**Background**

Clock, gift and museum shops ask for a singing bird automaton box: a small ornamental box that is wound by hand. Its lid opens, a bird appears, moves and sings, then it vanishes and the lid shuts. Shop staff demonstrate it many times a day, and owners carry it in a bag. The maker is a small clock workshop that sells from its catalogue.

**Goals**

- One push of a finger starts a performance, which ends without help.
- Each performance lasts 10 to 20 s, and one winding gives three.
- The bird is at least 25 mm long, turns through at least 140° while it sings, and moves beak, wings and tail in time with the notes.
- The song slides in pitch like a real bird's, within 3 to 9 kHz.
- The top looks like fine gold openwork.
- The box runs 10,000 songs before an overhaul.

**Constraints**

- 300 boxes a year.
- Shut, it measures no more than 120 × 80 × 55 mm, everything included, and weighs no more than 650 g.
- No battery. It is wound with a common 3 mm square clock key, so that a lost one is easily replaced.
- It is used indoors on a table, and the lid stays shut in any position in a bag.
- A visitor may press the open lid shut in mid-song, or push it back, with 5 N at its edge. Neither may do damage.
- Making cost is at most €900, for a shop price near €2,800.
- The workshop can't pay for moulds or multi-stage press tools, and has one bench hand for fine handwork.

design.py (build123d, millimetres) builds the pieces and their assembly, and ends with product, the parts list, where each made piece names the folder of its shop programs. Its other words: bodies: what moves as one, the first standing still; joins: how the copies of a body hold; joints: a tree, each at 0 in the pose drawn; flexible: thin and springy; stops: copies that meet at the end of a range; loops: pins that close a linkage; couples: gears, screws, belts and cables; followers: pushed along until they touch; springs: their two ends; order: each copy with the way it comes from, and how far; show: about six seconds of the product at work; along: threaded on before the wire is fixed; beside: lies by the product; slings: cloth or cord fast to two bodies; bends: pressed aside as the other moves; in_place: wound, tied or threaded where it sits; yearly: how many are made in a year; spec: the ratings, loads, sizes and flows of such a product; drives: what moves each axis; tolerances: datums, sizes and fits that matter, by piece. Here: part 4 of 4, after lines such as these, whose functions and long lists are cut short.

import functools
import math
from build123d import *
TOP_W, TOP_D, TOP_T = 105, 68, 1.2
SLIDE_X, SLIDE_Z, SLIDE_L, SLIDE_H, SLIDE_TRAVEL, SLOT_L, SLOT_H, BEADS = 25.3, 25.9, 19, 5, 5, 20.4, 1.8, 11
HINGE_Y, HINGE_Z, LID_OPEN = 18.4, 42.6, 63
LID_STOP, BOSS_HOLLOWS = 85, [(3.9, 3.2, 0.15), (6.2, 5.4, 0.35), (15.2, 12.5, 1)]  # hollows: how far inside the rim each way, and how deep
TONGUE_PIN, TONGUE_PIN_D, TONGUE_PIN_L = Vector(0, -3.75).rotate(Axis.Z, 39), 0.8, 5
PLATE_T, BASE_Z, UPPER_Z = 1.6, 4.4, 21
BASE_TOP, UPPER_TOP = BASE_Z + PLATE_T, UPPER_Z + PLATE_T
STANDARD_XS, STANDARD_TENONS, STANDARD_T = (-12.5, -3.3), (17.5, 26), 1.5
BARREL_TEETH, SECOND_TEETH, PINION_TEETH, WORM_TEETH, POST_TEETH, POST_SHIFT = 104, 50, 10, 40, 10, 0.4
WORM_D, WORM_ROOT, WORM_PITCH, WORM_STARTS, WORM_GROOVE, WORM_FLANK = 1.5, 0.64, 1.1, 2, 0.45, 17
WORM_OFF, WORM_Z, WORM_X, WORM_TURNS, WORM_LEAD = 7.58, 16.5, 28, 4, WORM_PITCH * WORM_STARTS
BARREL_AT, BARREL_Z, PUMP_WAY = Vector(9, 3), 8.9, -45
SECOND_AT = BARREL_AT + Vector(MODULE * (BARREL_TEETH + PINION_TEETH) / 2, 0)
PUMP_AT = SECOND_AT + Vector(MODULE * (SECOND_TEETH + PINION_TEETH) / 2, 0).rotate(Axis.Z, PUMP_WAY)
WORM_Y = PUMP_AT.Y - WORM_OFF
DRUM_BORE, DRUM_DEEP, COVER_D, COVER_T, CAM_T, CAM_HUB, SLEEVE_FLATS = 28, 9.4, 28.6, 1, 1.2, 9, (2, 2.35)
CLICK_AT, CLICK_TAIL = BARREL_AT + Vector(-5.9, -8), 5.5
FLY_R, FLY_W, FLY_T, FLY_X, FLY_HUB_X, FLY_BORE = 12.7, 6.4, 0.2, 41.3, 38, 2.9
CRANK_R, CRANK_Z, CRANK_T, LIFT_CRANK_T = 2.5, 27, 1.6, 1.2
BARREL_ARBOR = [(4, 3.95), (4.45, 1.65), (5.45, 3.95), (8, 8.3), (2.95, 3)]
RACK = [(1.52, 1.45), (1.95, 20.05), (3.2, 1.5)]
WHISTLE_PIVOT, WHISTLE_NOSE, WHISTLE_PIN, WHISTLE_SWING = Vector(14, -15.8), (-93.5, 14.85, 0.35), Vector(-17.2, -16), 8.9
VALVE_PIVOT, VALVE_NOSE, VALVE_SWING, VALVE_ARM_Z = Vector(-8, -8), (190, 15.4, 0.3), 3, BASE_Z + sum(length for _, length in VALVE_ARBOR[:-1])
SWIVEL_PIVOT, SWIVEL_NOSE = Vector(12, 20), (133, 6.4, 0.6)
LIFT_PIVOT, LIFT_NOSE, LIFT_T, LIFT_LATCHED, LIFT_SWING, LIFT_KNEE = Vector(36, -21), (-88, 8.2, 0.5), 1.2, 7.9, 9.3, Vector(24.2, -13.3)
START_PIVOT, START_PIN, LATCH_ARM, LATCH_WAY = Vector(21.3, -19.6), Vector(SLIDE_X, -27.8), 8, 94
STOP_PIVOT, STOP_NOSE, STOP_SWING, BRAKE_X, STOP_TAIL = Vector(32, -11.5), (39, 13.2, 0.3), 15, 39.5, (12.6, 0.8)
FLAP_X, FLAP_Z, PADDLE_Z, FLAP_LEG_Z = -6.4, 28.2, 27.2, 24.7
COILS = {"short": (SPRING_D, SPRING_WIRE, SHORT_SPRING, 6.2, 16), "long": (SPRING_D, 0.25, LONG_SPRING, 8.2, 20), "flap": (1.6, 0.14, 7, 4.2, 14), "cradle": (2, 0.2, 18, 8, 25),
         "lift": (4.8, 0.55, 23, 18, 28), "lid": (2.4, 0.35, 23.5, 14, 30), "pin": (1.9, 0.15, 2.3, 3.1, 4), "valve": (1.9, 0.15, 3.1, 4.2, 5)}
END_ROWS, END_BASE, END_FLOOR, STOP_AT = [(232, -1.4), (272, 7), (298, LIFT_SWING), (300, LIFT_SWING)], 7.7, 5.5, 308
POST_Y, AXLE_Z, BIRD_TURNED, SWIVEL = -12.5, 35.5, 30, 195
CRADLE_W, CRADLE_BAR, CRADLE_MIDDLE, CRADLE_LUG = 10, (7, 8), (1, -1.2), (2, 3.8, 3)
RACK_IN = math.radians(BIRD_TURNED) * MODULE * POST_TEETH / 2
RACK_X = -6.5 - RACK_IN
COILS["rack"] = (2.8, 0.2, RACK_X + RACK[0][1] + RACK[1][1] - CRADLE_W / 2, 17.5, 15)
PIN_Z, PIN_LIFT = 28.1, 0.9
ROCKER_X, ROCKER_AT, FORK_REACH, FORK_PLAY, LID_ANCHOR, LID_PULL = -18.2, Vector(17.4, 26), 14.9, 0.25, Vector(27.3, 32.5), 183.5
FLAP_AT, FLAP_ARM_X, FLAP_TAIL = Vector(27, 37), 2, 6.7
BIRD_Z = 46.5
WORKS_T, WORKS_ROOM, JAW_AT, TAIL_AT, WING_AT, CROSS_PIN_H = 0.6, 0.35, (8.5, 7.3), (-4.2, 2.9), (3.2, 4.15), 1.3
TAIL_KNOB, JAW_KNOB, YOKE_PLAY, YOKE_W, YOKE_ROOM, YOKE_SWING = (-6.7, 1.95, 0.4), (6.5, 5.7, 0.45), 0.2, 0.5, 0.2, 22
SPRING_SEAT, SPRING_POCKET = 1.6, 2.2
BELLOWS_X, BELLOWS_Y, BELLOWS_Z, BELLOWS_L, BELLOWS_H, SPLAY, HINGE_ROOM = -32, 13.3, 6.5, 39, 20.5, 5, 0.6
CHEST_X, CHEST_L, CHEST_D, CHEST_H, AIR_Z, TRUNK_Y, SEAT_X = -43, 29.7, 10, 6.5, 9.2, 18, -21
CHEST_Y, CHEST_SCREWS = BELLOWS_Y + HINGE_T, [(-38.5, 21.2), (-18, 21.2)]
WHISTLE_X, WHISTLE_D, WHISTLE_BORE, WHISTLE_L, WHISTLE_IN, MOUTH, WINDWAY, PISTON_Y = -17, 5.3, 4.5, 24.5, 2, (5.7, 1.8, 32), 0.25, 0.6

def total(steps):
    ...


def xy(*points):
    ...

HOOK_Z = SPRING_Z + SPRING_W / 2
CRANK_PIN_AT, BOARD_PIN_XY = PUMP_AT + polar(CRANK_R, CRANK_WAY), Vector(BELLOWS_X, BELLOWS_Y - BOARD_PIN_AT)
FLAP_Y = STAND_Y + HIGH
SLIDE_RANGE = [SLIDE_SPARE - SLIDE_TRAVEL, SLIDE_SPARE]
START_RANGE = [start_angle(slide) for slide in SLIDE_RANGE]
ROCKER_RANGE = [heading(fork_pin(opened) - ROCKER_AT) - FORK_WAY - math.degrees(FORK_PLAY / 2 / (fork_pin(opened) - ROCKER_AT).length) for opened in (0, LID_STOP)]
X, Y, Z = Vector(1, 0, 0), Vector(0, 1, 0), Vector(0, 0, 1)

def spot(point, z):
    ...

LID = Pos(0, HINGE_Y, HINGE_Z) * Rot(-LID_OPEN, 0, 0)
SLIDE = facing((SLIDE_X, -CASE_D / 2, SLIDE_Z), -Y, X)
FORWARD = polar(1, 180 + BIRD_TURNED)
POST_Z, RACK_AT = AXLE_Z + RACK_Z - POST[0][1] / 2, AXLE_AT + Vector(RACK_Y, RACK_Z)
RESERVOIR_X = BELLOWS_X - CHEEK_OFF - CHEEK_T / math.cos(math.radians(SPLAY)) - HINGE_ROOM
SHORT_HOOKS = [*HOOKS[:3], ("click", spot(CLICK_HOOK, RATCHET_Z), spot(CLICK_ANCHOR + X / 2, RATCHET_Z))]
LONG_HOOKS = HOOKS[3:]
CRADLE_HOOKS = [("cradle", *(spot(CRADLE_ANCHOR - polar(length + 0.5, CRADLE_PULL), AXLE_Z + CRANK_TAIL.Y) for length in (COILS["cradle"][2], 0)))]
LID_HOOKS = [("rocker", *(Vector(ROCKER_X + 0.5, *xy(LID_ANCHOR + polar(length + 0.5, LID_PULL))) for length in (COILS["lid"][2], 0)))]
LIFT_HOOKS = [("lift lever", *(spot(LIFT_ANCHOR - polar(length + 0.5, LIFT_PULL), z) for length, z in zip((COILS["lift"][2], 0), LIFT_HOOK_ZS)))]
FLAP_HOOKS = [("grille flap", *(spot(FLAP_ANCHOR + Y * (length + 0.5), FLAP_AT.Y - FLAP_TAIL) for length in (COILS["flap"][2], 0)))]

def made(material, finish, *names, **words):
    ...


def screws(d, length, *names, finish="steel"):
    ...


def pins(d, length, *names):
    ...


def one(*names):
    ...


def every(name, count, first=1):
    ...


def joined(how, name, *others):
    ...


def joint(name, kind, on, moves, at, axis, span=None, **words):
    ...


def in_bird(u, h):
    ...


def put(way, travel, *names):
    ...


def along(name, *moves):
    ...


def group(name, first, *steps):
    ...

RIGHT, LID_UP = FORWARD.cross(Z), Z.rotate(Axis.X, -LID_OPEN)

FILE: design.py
GILT, WALLS = "gold", ["Front wall", "Back wall", "Right wall", "Left wall"]
LOBE_UP = {"song": END_ROWS[-2][0]}

# Clockwork alone drives it: there is no supply, board or cable.
product = {
    "name": "Singing bird box",
    "yearly": 300,
    "pieces": {
        **made("brass C260", GILT, *WALLS, "Front filigree", "Rear filigree", "Rosette", "Rosette flower", "Star", "Long band", "End band", "Screw band", "Bottom", "Lid", "Grille", "Grille flap", "Backing",
               "Rosette ring", "Scroll leaf", "Bezel wire", "Slide keeper", "Key guard", "Flap arm"),
        **made("brass CC754S", GILT, "Top frame", "Bezel", "Palmette", "Slide", "Lid boss"),
        **made("brass C360", GILT, "Tongue", "Hinge leaf"),
        **made("brass C260", "brass", "Base plate", "Upper plate", "Case post", "Standard", "Cradle stand", "Second wheel", "Fly", "Worm cock", "Crank", "Pump rod", "Cam washer", "Lift crank",
               "Piston rod", "Nipple", "Whistle", "Wing arm", "Tail stem", "Lifter", "Key bow", "Pitch cam", "Air cam", "Swivel cam"),
        **made("brass C360", "brass", "Pillar", "Grille pillar", "Barrel", "Barrel cover", "Worm wheel", "Fly hub", "Worm bracket", "Hub", "Collar", "Cradle", "Post", "Air chest", "Air valve", "Small collar",
               "Fipple", "Piston", "Board pin", "Key pipe", "Spring pin", "Anchor", "Rocker hub", "Pin collar"),
        **made("brass C360", "#2a1c22 paint", "Socket", "Post collar"),
        **made("free-cutting steel 11SMnPb30", "steel", "Barrel arbor", "Second arbor", "Pump arbor", "Valve arbor", "Axle", "Trunnion", "Rocker shaft", "Flap arbor", "Rack", "Bird pin", "Bush", "Short bush", "Lever finger",
               "Lift finger", "Arbor hook", "Lid anchor", "Flap anchor", "Cradle anchor", "Lift anchor"),
        **made("tool steel O1", "steel", "Worm"), **made("cold-heading steel C10C", "steel", "Barrel hook", set=True), **made("stainless steel 304", "steel", "Valve stem"),
        **made("steel C45", "steel", "Valve arm", "Animation flap"),
        **made("spring steel", "steel", "Click", "Whistle lever", "Valve lever", "Swivel lever", "Lift lever", "Start lever", "Stop lever", "Rocker arm", "Rocker fork"),
        **made("spring steel", "steel", "Ratchet", "End cam", "End plate", "Short spring", "Long spring", "Flap spring", "Cradle spring", "Lift spring", "Lid spring", "Rack spring", "Pin spring", "Valve spring"),
        **made("spring steel", "steel", "Reservoir spring", flexible=True), **made("brass C260", "brass", "Relief valve", flexible=True),
        **made("maple", "maple", "Right cheek", "Left cheek", "Pump board", "Reservoir board"),
        **made("leather", "#e4d8bc leather", "Pump skin", "Reservoir skin", "Hinge skin", "Reservoir hinge"),
        **made("card", "white card", "Paper flap", "Pocket cover"),
        **made("brass CC754S", "#17402c paint", "Right half", "Left half"),
        **made("brass CC754S", "#6e3640 paint", "Right wing", "Left wing"),
        **made("brass CC754S", "#1a2226 paint", "Tail"),
        **made("brass C360", "nickel", "Upper beak"),
        **made("nickel silver", "nickel", "Lower beak"),
        "Mainspring": {"bought": "clock mainspring 8 x 0.3 x 900, hole ends", "material": "spring steel", "finish": "blackened steel", "flexible": True},
        "Eye": {"bought": "glass bead 1 mm", "material": "glass", "finish": "black plastic"},
        **screws(1.6, 3, "Case screw", finish="blackened steel"), **screws(1.6, 3, "Hinge screw", finish="brass"), **screws(1.6, 3, "Grille screw", "Stand screw"),
        **screws(1.6, 4, "Cock screw", "Base screw"), **screws(2, 4, "Pillar screw", "Cam screw"), **screws(3, 4, "Plug screw"),
        **screws(1.6, 2.5, "Link screw"), **screws(1.6, 5, "Lever screw"), **screws(1.6, 6, "Flap screw"), "Nut": {"bought": "ISO4032 M1.6"},
        **pins(0.6, 2, "Bird pivot"), **pins(0.6, 5, "Axle pin"), "Tongue pin": {"bought": f"parallel pin {TONGUE_PIN_D:g} x {TONGUE_PIN_L:g}, hardened steel, 550 HV or more", "material": "steel", "finish": "steel"}, **pins(0.8, 3, "Wing pin", "Cock pin"), **pins(0.8, 14, "Hinge pin"),
        **pins(1, 3, "Cam pin", "Bracket pin", "Upright pin"), **pins(1, 4, "Whistle pin"), **pins(1, 5, "Cross pin", "Relief pin", "Steady pin", "Rocker pin"), **pins(1.2, 4, "Lifter stem"),
        **pins(1.5, 3, "Start pin", "Latch pin", "Lid pin"), **pins(1.5, 4, "Crank pin"), **pins(1.5, 8, "Paddle"),
    },
    "bodies": {
        "frame": one("Base plate"),
        "arbor": one("Barrel arbor", "Ratchet", "Arbor hook"),
        "click": one("Click"),
        "barrel": one("Barrel", "Barrel cover", "Barrel hook", "Pitch cam", "Air cam", "Cam pin", "End cam", "Swivel cam", "Cam washer", "Cam screw"),
        "second wheel": one("Second arbor", "Second wheel"),
        "pump crank": one("Pump arbor", "Worm wheel", "Crank", "Short bush-2", "Link screw-2"),
        "fly": one("Worm", "Fly hub", "Fly"),
        "pump rod": one("Pump rod"),
        "pump board": one("Pump board", "Board pin", "Small collar-2"),
        "reservoir": one("Reservoir board", "Relief valve"),
        "whistle lever": one("Whistle lever", "Hub-1", "Whistle pin", "Spring pin-1"),
        "piston": one("Piston", "Piston rod"),
        "valve lever": one("Valve arbor", "Valve lever", "Valve arm", "Spring pin-2"),
        "air valve": one("Air valve", "Valve stem", "Small collar"),
        "animation flap": one("Animation flap", "Hub-6", "Paddle"),
        "swivel lever": one("Swivel lever", "Hub-2", "Lever finger-1", "Spring pin-3"),
        "lift lever": one("Lift lever", "Hub-3", "Lift finger"),
        "start lever": one("Start lever", "Hub-4", "Start pin", "Latch pin", "Spring pin-5"),
        "stop lever": one("Stop lever", "Hub-5", "Lever finger-2", "Spring pin-4"),
        "slide": one("Slide", "Slide keeper"),
        "cradle": one("Cradle", "Axle", "Axle pin", "Upright pin", "Trunnion", "Lift crank", "Crank pin", "Lid pin", "Spring pin-8"),
        "rocker": one("Rocker arm", "Rocker hub", "Rocker pin", "Rocker shaft", "Rocker fork"),
        "lid": one("Lid", "Lid boss", "Tongue", "Tongue pin"),
        "grille flap": one("Grille flap", "Flap arm", "Flap arbor", "Collar-2", "Spring pin-6"),
        "rack": one("Rack", "Collar-1"),
        "bird": one("Post", "Post collar", "Socket", "Right half", "Left half", "Upper beak", "Wing pin", *every("Bird pivot", 2), *every("Eye", 2)),
        "bird pin": one("Bird pin", *every("Pin collar", 2)),
        "lifter": one("Lifter", "Lifter stem", "Cross pin"),
        "beak": one("Lower beak"),
        "tail": one("Tail", "Tail stem"),
        "right wing": one("Right wing", "Wing arm-1"),
        "left wing": one("Left wing", "Wing arm-2"),
    },
    "joins": [
        # Case, lid, grille, flap, slide and bottom are soldered first; then each is pickled, polished and gilt whole.
        *joined("solder", "Top frame", *WALLS), *joined("solder", "Front wall", *WALLS[2:], *every("Long band", 4, 3)), *joined("solder", "Back wall", *WALLS[2:], *every("Long band", 2)),
        *joined("solder", "Right wall", "End band-1", "Screw band-1"), *joined("solder", "Left wall", "End band-2", "Screw band-2"),
        *joined("solder", "Backing", "Top frame", "Bezel", *every("Front filigree", 2), *every("Rear filigree", 2)),
        *(join for k, quarter in enumerate([*every("Front filigree", 2), *every("Rear filigree", 2)], 1) for join in joined("solder", quarter, f"Rosette-{k}", f"Star-{k}", f"Scroll leaf-{k}", f"Palmette-{2 - k % 2}", "Bezel wire")),
        *(join for k in range(1, 5) for join in joined("solder", f"Rosette-{k}", f"Rosette flower-{k}", f"Rosette ring-{k}")),
        *joined("solder", "Slide", "Slide keeper"), *joined("solder", "Bottom", "Key guard"), *joined("solder", "Lid", "Lid boss", "Tongue"), *joined("solder", "Grille", *every("Nut", 2)),
        *joined("press", "Tongue", "Tongue pin"), *joined("press", "Hinge pin", *every("Hinge leaf", 2)),
        *joined("press", "Base plate", *every("Pillar", 3), *every("Anchor", 2), "Spring pin-7", *every("Steady pin", 2), *every("Bracket pin", 2)), *joined("solder", "Base plate", *every("Case post", 4)),
        *joined("press", "Upper plate", *every("Grille pillar", 3), *every("Anchor", 5, 3), "Flap anchor", "Cradle anchor", "Lift anchor"), *joined("solder", "Upper plate", *every("Standard", 2)),
        *joined("press", "Standard-1", "Lid anchor"), *joined("press", "Case post-1", "Relief pin"), *joined("press", "Board pin", "Small collar-2"),
        *joined("press", "Barrel arbor", "Arbor hook"), *joined("stake", "Barrel", "Barrel hook"), *joined("press", "Barrel", "Barrel cover"),
        *joined("press", "Pitch cam", "Barrel cover", "Cam pin"), *joined("press", "Air cam", "Barrel cover", "Cam pin"), *joined("press", "Worm bracket", *every("Bracket pin", 2), *every("Cock pin", 2)),
        *joined("press", "Second arbor", "Second wheel"), *joined("press", "Pump arbor", "Worm wheel", "Crank"), *joined("glue", "Worm", "Fly hub"), *joined("solder", "Fly hub", "Fly"),
        *joined("press", "Whistle lever", "Hub-1", "Spring pin-1"), *joined("press", "Valve arbor", "Valve lever", "Valve arm"), *joined("press", "Valve lever", "Spring pin-2"), *joined("press", "Animation flap", "Hub-6"),
        *joined("press", "Swivel lever", "Hub-2", "Spring pin-3"), *joined("press", "Lift lever", "Hub-3"), *joined("press", "Start lever", "Hub-4", "Spring pin-5"), *joined("press", "Stop lever", "Hub-5", "Spring pin-4"),

        # Fingers and driving pins are silver-soldered into their levers, far from the tempered noses and before anything is pressed in.
        *joined("solder", "Whistle lever", "Whistle pin"), *joined("solder", "Animation flap", "Paddle"), *joined("solder", "Swivel lever", "Lever finger-1"), *joined("solder", "Lift lever", "Lift finger"),
        *joined("solder", "Stop lever", "Lever finger-2"), *joined("solder", "Start lever", "Start pin", "Latch pin"), *joined("solder", "Lift crank", "Crank pin", "Lid pin", "Axle"),
        *joined("press", "Cradle", "Axle", "Trunnion", "Axle pin", "Upright pin"), *joined("press", "Axle", "Axle pin"), *joined("press", "Lift crank", "Spring pin-8"),
        *joined("solder", "Rocker hub", "Rocker arm"), *joined("solder", "Rocker shaft", "Rocker fork"), *joined("press", "Rocker pin", "Rocker hub", "Rocker shaft"),
        *joined("press", "Flap arbor", "Flap arm", "Collar-2"), *joined("press", "Flap arm", "Spring pin-6"), *joined("solder", "Flap arm", "Grille flap"), *joined("press", "Rack", "Collar-1"), *joined("press", "Post", "Post collar"),
        *joined("glue", "Hinge skin", "Right cheek", "Left cheek", "Pump board", "Air chest", *every("Pump skin", 2)), *joined("glue", "Reservoir hinge", "Left cheek", "Reservoir board", "Reservoir skin"),
        *joined("glue", "Pump board", "Board pin", *every("Pump skin", 2)), *joined("glue", "Reservoir board", "Reservoir skin", "Relief valve"),
        *joined("glue", "Right cheek", "Pump skin-1", "Paper flap-1", "Paper flap-2", "Pocket cover", "Nipple-2"), *joined("glue", "Left cheek", "Pump skin-2", "Reservoir skin", "Paper flap-3", "Paper flap-4", "Nipple-1"),
        *joined("glue", "Air chest", *every("Nipple", 2)), *joined("solder", "Whistle", "Air chest", "Fipple"), *joined("press", "Valve stem", "Air valve", "Small collar"), *joined("solder", "Piston", "Piston rod"),
        *joined("glue", "Post", "Socket"), *joined("press", "Bird pin", *every("Pin collar", 2)),
        *joined("glue", "Right half", "Left half", "Socket", "Upper beak", "Wing pin", "Eye-1", *every("Bird pivot", 2)), *joined("glue", "Left half", "Wing pin", "Eye-2"),
        *joined("glue", "Wing arm-1", "Right wing"), *joined("glue", "Wing arm-2", "Left wing"), *joined("glue", "Tail stem", "Tail"), *joined("solder", "Lifter", "Lifter stem"), *joined("press", "Lifter", "Cross pin"),
        *joined("solder", "Key pipe", "Key bow"),
    ],
    "joints": [
        joint("song", "hinge", "frame", "barrel", spot(BARREL_AT, UPPER_Z), -Z),
        joint("wind", "hinge", "frame", "arbor", spot(BARREL_AT, BASE_Z), -Z, holds_by=one("Click", "Ratchet")),
        joint("click", "hinge", "frame", "click", spot(CLICK_AT, BASE_Z), Z, [0, 10]),
        joint("second wheel", "hinge", "frame", "second wheel", spot(SECOND_AT, UPPER_Z), Z),
        joint("pump crank", "hinge", "frame", "pump crank", spot(PUMP_AT, UPPER_Z), -Z),
        joint("fly", "hinge", "frame", "fly", (FLY_HUB_X, WORM_Y, WORM_Z), X),
        joint("pump", "hinge", "frame", "pump board", (BELLOWS_X, BELLOWS_Y, AIR_Z), Z, [-4.3, 4.1], flexes="Hinge skin-1"),
        joint("pump rod", "hinge", "pump board", "pump rod", spot(BOARD_PIN_XY, CRANK_Z + CRANK_T), Z),
        joint("reservoir", "hinge", "frame", "reservoir", (RESERVOIR_X, BELLOWS_Y, AIR_Z), Z, [-1.5, 4], flexes="Reservoir hinge-1", holds_by="load"),
        joint("whistle lever", "hinge", "frame", "whistle lever", spot(WHISTLE_PIVOT, BASE_TOP), Z, [-9.2, 9.2]),
        joint("piston", "slide", "frame", "piston", (WHISTLE_X, PISTON_Y, AIR_Z), Y, [-5, 5]),
        joint("valve lever", "hinge", "frame", "valve lever", spot(VALVE_PIVOT, UPPER_Z), Z, [0, 3.2]),
        joint("air valve", "slide", "frame", "air valve", (CHEST_X + CHEST_L, TRUNK_Y, AIR_Z), -X, [0, 1.2]),
        joint("animation flap", "hinge", "frame", "animation flap", (FLAP_X, FLAP_Y, FLAP_Z), -Y, [0, 10]),
        joint("swivel lever", "hinge", "frame", "swivel lever", spot(SWIVEL_PIVOT, UPPER_TOP), Z, [-8.3, 2.4]),
        joint("lift lever", "hinge", "frame", "lift lever", spot(LIFT_PIVOT, UPPER_TOP), Z, [0, LIFT_SWING]),
        joint("start lever", "hinge", "frame", "start lever", spot(START_PIVOT, UPPER_TOP), Z, START_RANGE, after=LOBE_UP),
        # The hand pushes the slide to the right; the start lever's spring takes it back when the song ends.
        joint("slide", "slide", "frame", "slide", SLIDE.position, X, SLIDE_RANGE, holds_by="hand", after=LOBE_UP),
        joint("stop lever", "hinge", "frame", "stop lever", spot(STOP_PIVOT, UPPER_TOP), Z, [0, STOP_SWING]),
        joint("bird lift", "hinge", "frame", "cradle", (0, POST_Y, AXLE_Z), -X, [0, 90]),
        joint("rocker", "hinge", "frame", "rocker", (STANDARD_XS[0], *xy(ROCKER_AT)), X, ROCKER_RANGE),
        joint("lid", "hinge", "frame", "lid", LID.position, X, [LID_OPEN - LID_STOP, LID_OPEN]),
        joint("grille flap", "hinge", "frame", "grille flap", (STANDARD_XS[1], *xy(FLAP_AT)), X, [0, 25]),
        joint("rack", "slide", "cradle", "rack", (0, *xy(RACK_AT)), -X, [-RACK_IN, RACK_IN * (SWIVEL / BIRD_TURNED - 1)]),
        joint("bird turn", "hinge", "cradle", "bird", (0, POST_Y, AXLE_Z), Z, [-BIRD_TURNED, SWIVEL - BIRD_TURNED]),
        joint("bird pin", "slide", "bird", "bird pin", (0, POST_Y, AXLE_Z), Z, [0, PIN_LIFT]),
        joint("lifter", "slide", "bird", "lifter", (0, POST_Y, BIRD_Z), Z, [0, PIN_LIFT]),
        joint("beak", "hinge", "bird", "beak", in_bird(*JAW_AT), -RIGHT, [0, 28]),
        joint("tail", "hinge", "bird", "tail", in_bird(*TAIL_AT), -RIGHT, [0, YOKE_SWING]),
        joint("right wing", "hinge", "bird", "right wing", in_bird(*WING_AT), -FORWARD, [0, 24]),
        joint("left wing", "hinge", "bird", "left wing", in_bird(*WING_AT), FORWARD, [0, 24]),
    ],
    "stops": [
        *({"joint": "slide", "at": at, "between": one("Slide", "Front wall")} for at in SLIDE_RANGE),
        {"joint": "bird lift", "at": 0, "between": one("Upright pin", "Cradle stand")}, {"joint": "bird pin", "at": 0, "between": one("Pin collar-2", "Post")},
        {"joint": "lid", "at": LID_OPEN - LID_STOP, "between": one("Tongue pin", "Hinge leaf")},
        {"joint": "lid", "at": LID_OPEN, "between": one("Lid", "Bezel")}, {"joint": "grille flap", "at": 0, "between": one("Flap arm", "Grille")},
        {"joint": "stop lever", "at": STOP_SWING, "between": one("Lever finger-2", "Fly hub")}, {"joint": "air valve", "at": 0, "between": one("Air valve", "Air chest")},
        {"joint": "rack", "at": -RACK_IN, "between": one("Collar-1", "Cradle")}, {"joint": "lifter", "at": 0, "between": one("Lifter", "Socket")},
    ],
    "loops": [
        {"between": ["pump rod", "pump crank"], "at": list(spot(CRANK_PIN_AT, CRANK_Z + CRANK_T + 0.5)), "axis": list(Z)},
        {"between": ["slide", "start lever"], "type": "slot", "at": list(spot(START_PIN, SLIDE_Z)), "axis": list(Z), "along": list(Y)},
    ],
    "couples": [
        {"follows": "second wheel", "drive": "song", "ratio": BARREL_TEETH / PINION_TEETH, "between": one("Second arbor", "Barrel")},
        {"follows": "pump crank", "drive": "second wheel", "ratio": SECOND_TEETH / PINION_TEETH, "between": one("Pump arbor", "Second wheel")},
        {"follows": "fly", "drive": "pump crank", "ratio": WORM_TEETH / WORM_STARTS, "starts": WORM_STARTS, "between": one("Worm", "Worm wheel")},
        {"follows": "bird turn", "drive": "rack", "ratio": BIRD_TURNED / RACK_IN, "between": one("Post", "Rack")},
        # A pin in a slot drives both ways, as a single tooth does; the ratios are the mean ones over the stroke
        {"follows": "piston", "drive": "whistle lever", "ratio": math.radians(WHISTLE_PIN.X - WHISTLE_PIVOT.X), "between": one("Piston rod", "Whistle pin")},
        {"follows": "lid", "drive": "rocker", "ratio": LID_OPEN / ROCKER_RANGE[0], "between": one("Tongue pin", "Rocker fork")},
        *({"follows": name, "drive": "lifter", "ratio": YOKE_SWING / PIN_LIFT, "between": one(piece, "Lifter")} for name, piece in (("beak", "Lower beak"), ("tail", "Tail stem"))),
    ],
    "followers": [{"joint": name, "between": one(*between), "toward": toward} for name, toward, *between in (
        ("click", -1, "Click", "Ratchet"), ("whistle lever", -1, "Whistle lever", "Pitch cam"),
        ("valve lever", -1, "Valve lever", "Air cam"), ("air valve", -1, "Small collar", "Valve lever"), ("animation flap", -1, "Animation flap", "Valve arm"),
        ("lift lever", -1, "Lift lever", "End cam", "Latch pin"), ("stop lever", 1, "Stop lever", "Lift lever", "End cam"),
        ("bird lift", 1, "Crank pin", "Lift finger"), ("rocker", -1, "Rocker arm", "Lid pin"),
        ("swivel lever", 1, "Swivel lever", "Swivel cam"), ("rack", -1, "Rack", "Lever finger-1"),
        ("bird pin", -1, "Pin collar", "Paddle"), ("lifter", -1, "Lifter stem", "Bird pin"), ("right wing", -1, "Wing arm-1", "Cross pin"), ("left wing", -1, "Wing arm-2", "Cross pin"),
        ("grille flap", -1, "Grille flap", "Right wing", "Left wing", "Right half", "Socket", "Eye-1"))],
    "slings": [["Pump skin-1", "frame", "pump board"], ["Pump skin-2", "frame", "pump board"], ["Reservoir skin-1", "frame", "reservoir"]],
    "bends": [one("Reservoir spring", "Reservoir board"), one("Relief valve", "Relief pin")],
    "springs": [
        *({"copy": f"{name}-{k}", "from": [body, list(a)], "to": ["frame", list(b)]} for name, hooks in (("Short spring", SHORT_HOOKS), ("Long spring", LONG_HOOKS), ("Flap spring", FLAP_HOOKS),
          ("Cradle spring", CRADLE_HOOKS), ("Lid spring", LID_HOOKS), ("Lift spring", LIFT_HOOKS)) for k, (body, a, b) in enumerate(hooks, 1)),
        {"copy": "Rack spring-1", "from": ["cradle", [CRADLE_W / 2, *xy(RACK_AT)]], "to": ["rack", [RACK_X + total(RACK[:2]), *xy(RACK_AT)]]},
        {"copy": "Pin spring-1", "from": ["lifter", [0, POST_Y, BIRD_Z + SPRING_SEAT]], "to": ["bird", [0, POST_Y, BIRD_Z + SPRING_SEAT + COILS["pin"][2]]]},
        {"copy": "Valve spring-1", "from": ["frame", [CHEST_X + CHEST_L, TRUNK_Y, AIR_Z]], "to": ["air valve", [CHEST_X + CHEST_L + COILS["valve"][2], TRUNK_Y, AIR_Z]]},
        {"copy": "Mainspring-1", "from": ["arbor", list(spot(BARREL_AT + X * BARREL_ARBOR[3][0] / 2, HOOK_Z))], "to": ["barrel", list(spot(BARREL_AT + X * DRUM_BORE / 2, HOOK_Z))]},
    ],
    "order": [
        {"put": one("Base plate")},
        put(Z, 10, *every("Case post", 4)), put(Z, 10, *every("Pillar", 3), *every("Anchor", 2), *every("Steady pin", 2)), put(-Z, 5, "Spring pin-7"),
        group("whistle lever", "Whistle lever", put(Z, 5, "Whistle pin"), put(Z, 5, "Hub-1", "Spring pin-1")), put(Z, 30, "@whistle lever"), put(Z, 30, "Bush-1"), put(Z, 30, "Lever screw-1"),
        group("arbor", "Barrel arbor", put(X, 5, "Arbor hook")),
        group("song cams", "Barrel cover", put(-Z, 10, "Air cam"), put(-Z, 10, "Pitch cam"), put(-Z, 8, "Cam pin")),
        group("barrel", "Barrel", put(-X, 5, "Barrel hook"), put(-Z, 15, "@arbor"), {"put": one("Mainspring"), "in_place": "wound"}, put(-Z, 12, "@song cams")),
        put(Z, 40, "@barrel"), put(-Z, 6, "Ratchet"), put(-Z, 6, "Click"), put(-Z, 6, "Short bush-1"), put(-Z, 6, "Link screw-1"),
        group("pump arbor", "Pump arbor", put(-Z, 14, "Worm wheel")), put(Z, 35, "@pump arbor"),
        group("second arbor", "Second arbor", put(Z, 5, "Second wheel")), put(Z, 35, "@second arbor"),
        group("fly", "Fly hub", put(X, 6, "Fly")),
        group("governor", "Worm bracket", put(-X, 4, *every("Cock pin", 2)), put(-X, 14, "Worm"), put(-X, 4, "Worm cock"), put(-X, 4, "End plate"), put(-X, 6, "Cock screw"), put(X, 6, "@fly")),
        along("@governor", -Y * 1, Z * 40), put(-Z, 6, "Base screw-1"), put(-Z, 6, *every("Bracket pin", 2)),
        group("right cheek", "Right cheek", put(-X, 3, "Paper flap-1"), put(X, 5, "Paper flap-2"), put(X, 3, "Pocket cover"), put(Y, 5, "Nipple-2")),
        group("left cheek", "Left cheek", put(X, 3, "Paper flap-3"), put(-X, 5, "Paper flap-4"), put(Y, 5, "Nipple-1")),
        group("reservoir", "Reservoir board", put(X, 3, "Relief valve")),
        group("bellows", "Hinge skin", put(-Y, 6, "@right cheek"), put(-Y, 6, "@left cheek"), put(-Y, 42, "Pump board"), put(Y, 3, "Reservoir hinge"), put(-X, 8, "@reservoir"),
              put(-Y, 42, "Pump skin-1"), put(-Y, 42, "Pump skin-2"), put(-Y, 42, "Reservoir skin")),
        group("whistle", "Air chest", put(-Y, 4, "Whistle"), put(-Y, 24, "Fipple")), group("piston", "Piston", put(-Y, 4, "Piston rod")), group("air valve", "Valve stem", put(-X, 3, "Air valve")),
        group("wind chest", "@whistle", put(-X, 36, "@air valve"), put(X, 6, "Valve spring"), put(X, 3, "Small collar"), put(-Y, 12, "@piston"),
              put(-Y, 45, "@bellows"), put(-X, 6, "Reservoir spring"), put(-X, 6, "Plug screw")),
        put(Z, 35, "@wind chest"), put(-Z, 6, *every("Base screw", 3, 2)), put(-X, 7, "Relief pin"),
        group("valve lever", "Valve arbor", put(-Z, 6, "Valve lever"), put(Z, 4, "Spring pin-2")), along("@valve lever", Z * 5, -X * 1.5, Z * 30),
        put(Z, 20, "Short spring-1"), put(Z, 20, "Short spring-2"), put(-Z, 5, "Short spring-4"),
        group("fork", "Rocker shaft", put(X, 3, "Rocker fork")), group("rocker arm", "Rocker hub", put(-X, 3, "Rocker arm")),
        group("upper plate", "Upper plate", put(Z, 8, *every("Standard", 2)), put(X, 20, "@fork"), put(-X, 7, "@rocker arm"), put(Z, 7, "Rocker pin"), put(-X, 4, "Lid anchor"),
              put(Z, 8, *every("Anchor", 5, 3), "Flap anchor", "Cradle anchor", "Lift anchor"), put(-X, 4, "Lid spring"), put(Z, 8, *every("Grille pillar", 3))),
        put(Z, 20, "@upper plate"), put(Z, 20, *every("Pillar screw", 3)),
        put(Z, 18, "End cam"), put(Z, 18, "Swivel cam"), put(Z, 18, "Cam washer"), put(Z, 18, "Cam screw"),
        group("lift lever", "Lift lever", put(Z, 5, "Lift finger"), put(Z, 5, "Hub-3")), put(Z, 20, "@lift lever"), put(Z, 20, "Bush-3"), put(Z, 20, "Lever screw-3", "Valve arm"),
        group("stop lever", "Stop lever", put(-Z, 5, "Lever finger-2"), put(Z, 5, "Hub-5", "Spring pin-4")), put(Z, 30, "@stop lever"), put(Z, 20, "Bush-5"), put(Z, 20, "Lever screw-5"),
        group("swivel lever", "Swivel lever", put(Z, 5, "Lever finger-1"), put(-Z, 5, "Hub-2"), put(Z, 5, "Spring pin-3")), put(Z, 20, "@swivel lever"), put(Z, 20, "Bush-2"), put(Z, 20, "Lever screw-2"),
        group("start lever", "Start lever", put(Z, 5, "Start pin", "Latch pin"), put(-Z, 5, "Hub-4"), put(Z, 5, "Spring pin-5")), put(Z, 20, "@start lever"), put(Z, 20, "Bush-4"), put(Z, 20, "Lever screw-4"),
        put(Z, 15, *every("Long spring", 2), "Lift spring"), put(Z, 15, "Short spring-3"),
        group("bird pin", "Bird pin", put(Z, 3, "Pin collar-2")),
        group("cradle", "Cradle", put(-X, 4, "Upright pin"), put(X, 6, "Rack spring"), put(X, 22, "Rack"), put(-X, 3, "Collar-1"), put(-Z, 14, "Post"), put(Z, 6, "Post collar"),
              put(Z, 17, "@bird pin"), put(-Z, 3, "Pin collar-1")),
        group("animation flap", "Animation flap", put(Y, 5, "Paddle"), put(-Y, 5, "Hub-6")),
        group("axle", "Lift crank", put(X, 3, "Axle"), put(-X, 6, "Crank pin", "Lid pin"), put(X, 3, "Spring pin-8")),
        group("stand", "Cradle stand", put(Y, 14, "@animation flap"), put(Y, 14, "Bush-6"), put(Y, 14, "Flap screw"), put(-Y, 6, "Nut-3"), put(Y, 12, "@cradle"), put(-X, 6, "@axle"), put(X, 6, "Trunnion"), put(Z, 7, "Axle pin")),
        put(Z, 22, "@stand"), put(Z, 20, *every("Stand screw", 2)),
        group("pump rod", "Pump rod", put(Z, 8, "Board pin"), put(-Z, 7, "Small collar-2")), put(Z, 15, "Crank"), put(Z, 15, "@pump rod"), put(Z, 15, "Short bush-2"), put(Z, 15, "Link screw-2"),
        group("grille flap", "Flap arm", put(Z, 3, "Grille flap"), put(-X, 3, "Flap arbor"), put(X, 3, "Spring pin-6")), along("@grille flap", X * 13, Z * 10), put(-X, 3, "Collar-2"),
        put(X, 5, "Flap spring"), put(Z, 5, "Cradle spring"),
        group("grille", "Grille", put(-Z, 3, *every("Nut", 2))), put(Z, 12, "@grille"), put(Z, 8, *every("Grille screw", 3)),
        group("case", "Back wall", put(X, 4, "Right wall"), put(-X, 4, "Left wall"), put(-Y, 4, "Front wall"), put(Z, 4, "Top frame"), put(Z, 4, "Backing"), put(Z, 5, "Bezel"),
              *(put(Z, 4, name) for name in (*every("Front filigree", 2), *every("Rear filigree", 2))),
              put(Z, 4, "Bezel wire"), put(Z, 4, *every("Star", 4), *every("Scroll leaf", 4), *every("Palmette", 2)),
              put(Z, 4, *every("Rosette", 4)), put(Z, 4, *every("Rosette flower", 4), *every("Rosette ring", 4)), put(Y, 3, "Long band-1", "Long band-2"), put(-Y, 3, "Long band-3", "Long band-4"),
              put(X, 3, "End band-1", "Screw band-1"), put(-X, 3, "End band-2", "Screw band-2"), put(-Y, 8, "Slide"), put(Y, 8, "Slide keeper")),
        put(Z, 50, "@case"), put(X, 5, "Case screw-1", "Case screw-2"), put(-X, 5, "Case screw-3", "Case screw-4"),
        group("bottom", "Bottom", put(Z, 3, "Key guard")), put(-Z, 5, "@bottom"), put(-Z, 6, *every("Pillar screw", 6, 4)),
        # The finished lid is set in its fork and held back at its stop, where a straight driver reaches the two screws.
        group("lid", "Lid", put(LID_UP, 3, "Lid boss"), put(-LID_UP, 3, "Tongue"), put(X, 6, "Tongue pin"), put(X, 10, "Hinge pin"), put(X, 7, "Hinge leaf-1"), put(-X, 7, "Hinge leaf-2")),
        put(Z, 8, "@lid"), *(along(name, Z * 3.3, -Y * 14, Z * 30) for name in every("Hinge screw", 2)),
        group("wing arms", "Wing pin", put(-FORWARD, 3, "Wing arm-1"), put(FORWARD, 3, "Wing arm-2")),
        group("lifter", "Lifter", put(-Z, 3, "Lifter stem"), put(-Z, 5, "Socket")),
        group("bird", "Right half", put(-RIGHT, 4, *every("Bird pivot", 2), "Upper beak"), put(-RIGHT, 7, "@wing arms"), along("@lifter", -RIGHT * 0.7, -Z, -RIGHT * 5),
              put(-RIGHT, 4, "Lower beak", "Tail stem", "Pin spring"), put(-RIGHT, 5, "Left half"), put(RIGHT, 7, "Cross pin"),
              put(RIGHT, 3, "Right wing", "Eye-1"), put(-RIGHT, 3, "Left wing", "Eye-2"), put(-FORWARD, 4, "Tail")),
        put(Z, 6, "@bird"),
        group("key", "Key pipe", put(X, 6, "Key bow")), put(Z, 10, "@key"),
    ],
    "show": [{"move": {"song": 240}, "seconds": 4.5, "steady": True}, {"move": LOBE_UP, "seconds": 1.2, "steady": True}, {"move": {"slide": SLIDE_RANGE[0]}, "seconds": 0.2}, {"move": {"song": STOP_AT + 2}, "seconds": 0.8},
             {"move": {"slide": 0}, "seconds": 0.8}, {"move": {"song": 360}, "seconds": 1.2, "steady": True}],
    # The spring gives 0.2 N m when full and 0.026 less for each turn: too little to stow the bird from the second song on. A song takes about 12 to 18 seconds.
    "drives": [{"joint": "song", "by": one("Mainspring", "Barrel"), "rated": 0.15, "peak": 0.2, "speed": 24}],
    "beside": one("Key pipe", "Key bow"),
    # The holes of the steady pins are reamed through both pieces while these are screwed together; plate, bracket and cock then stay a set.
    "tolerances": {"together": [["Worm bracket", "Worm cock"], ["Base plate", "Worm bracket"]]},
    "spec": {
        "size": [TOP_W, None, None],
        "grams": 560,
        "flows": [{"of": "air", "bar": 0.009, "in": [BELLOWS_X, TRUNK_Y, AIR_Z], "out": [WHISTLE_X, CHEST_Y + WHISTLE_IN - 0.6, AIR_Z], "open": {"air valve": 1}, "shut": {"air valve": 0}, "bore": 0.3}],
    },
}
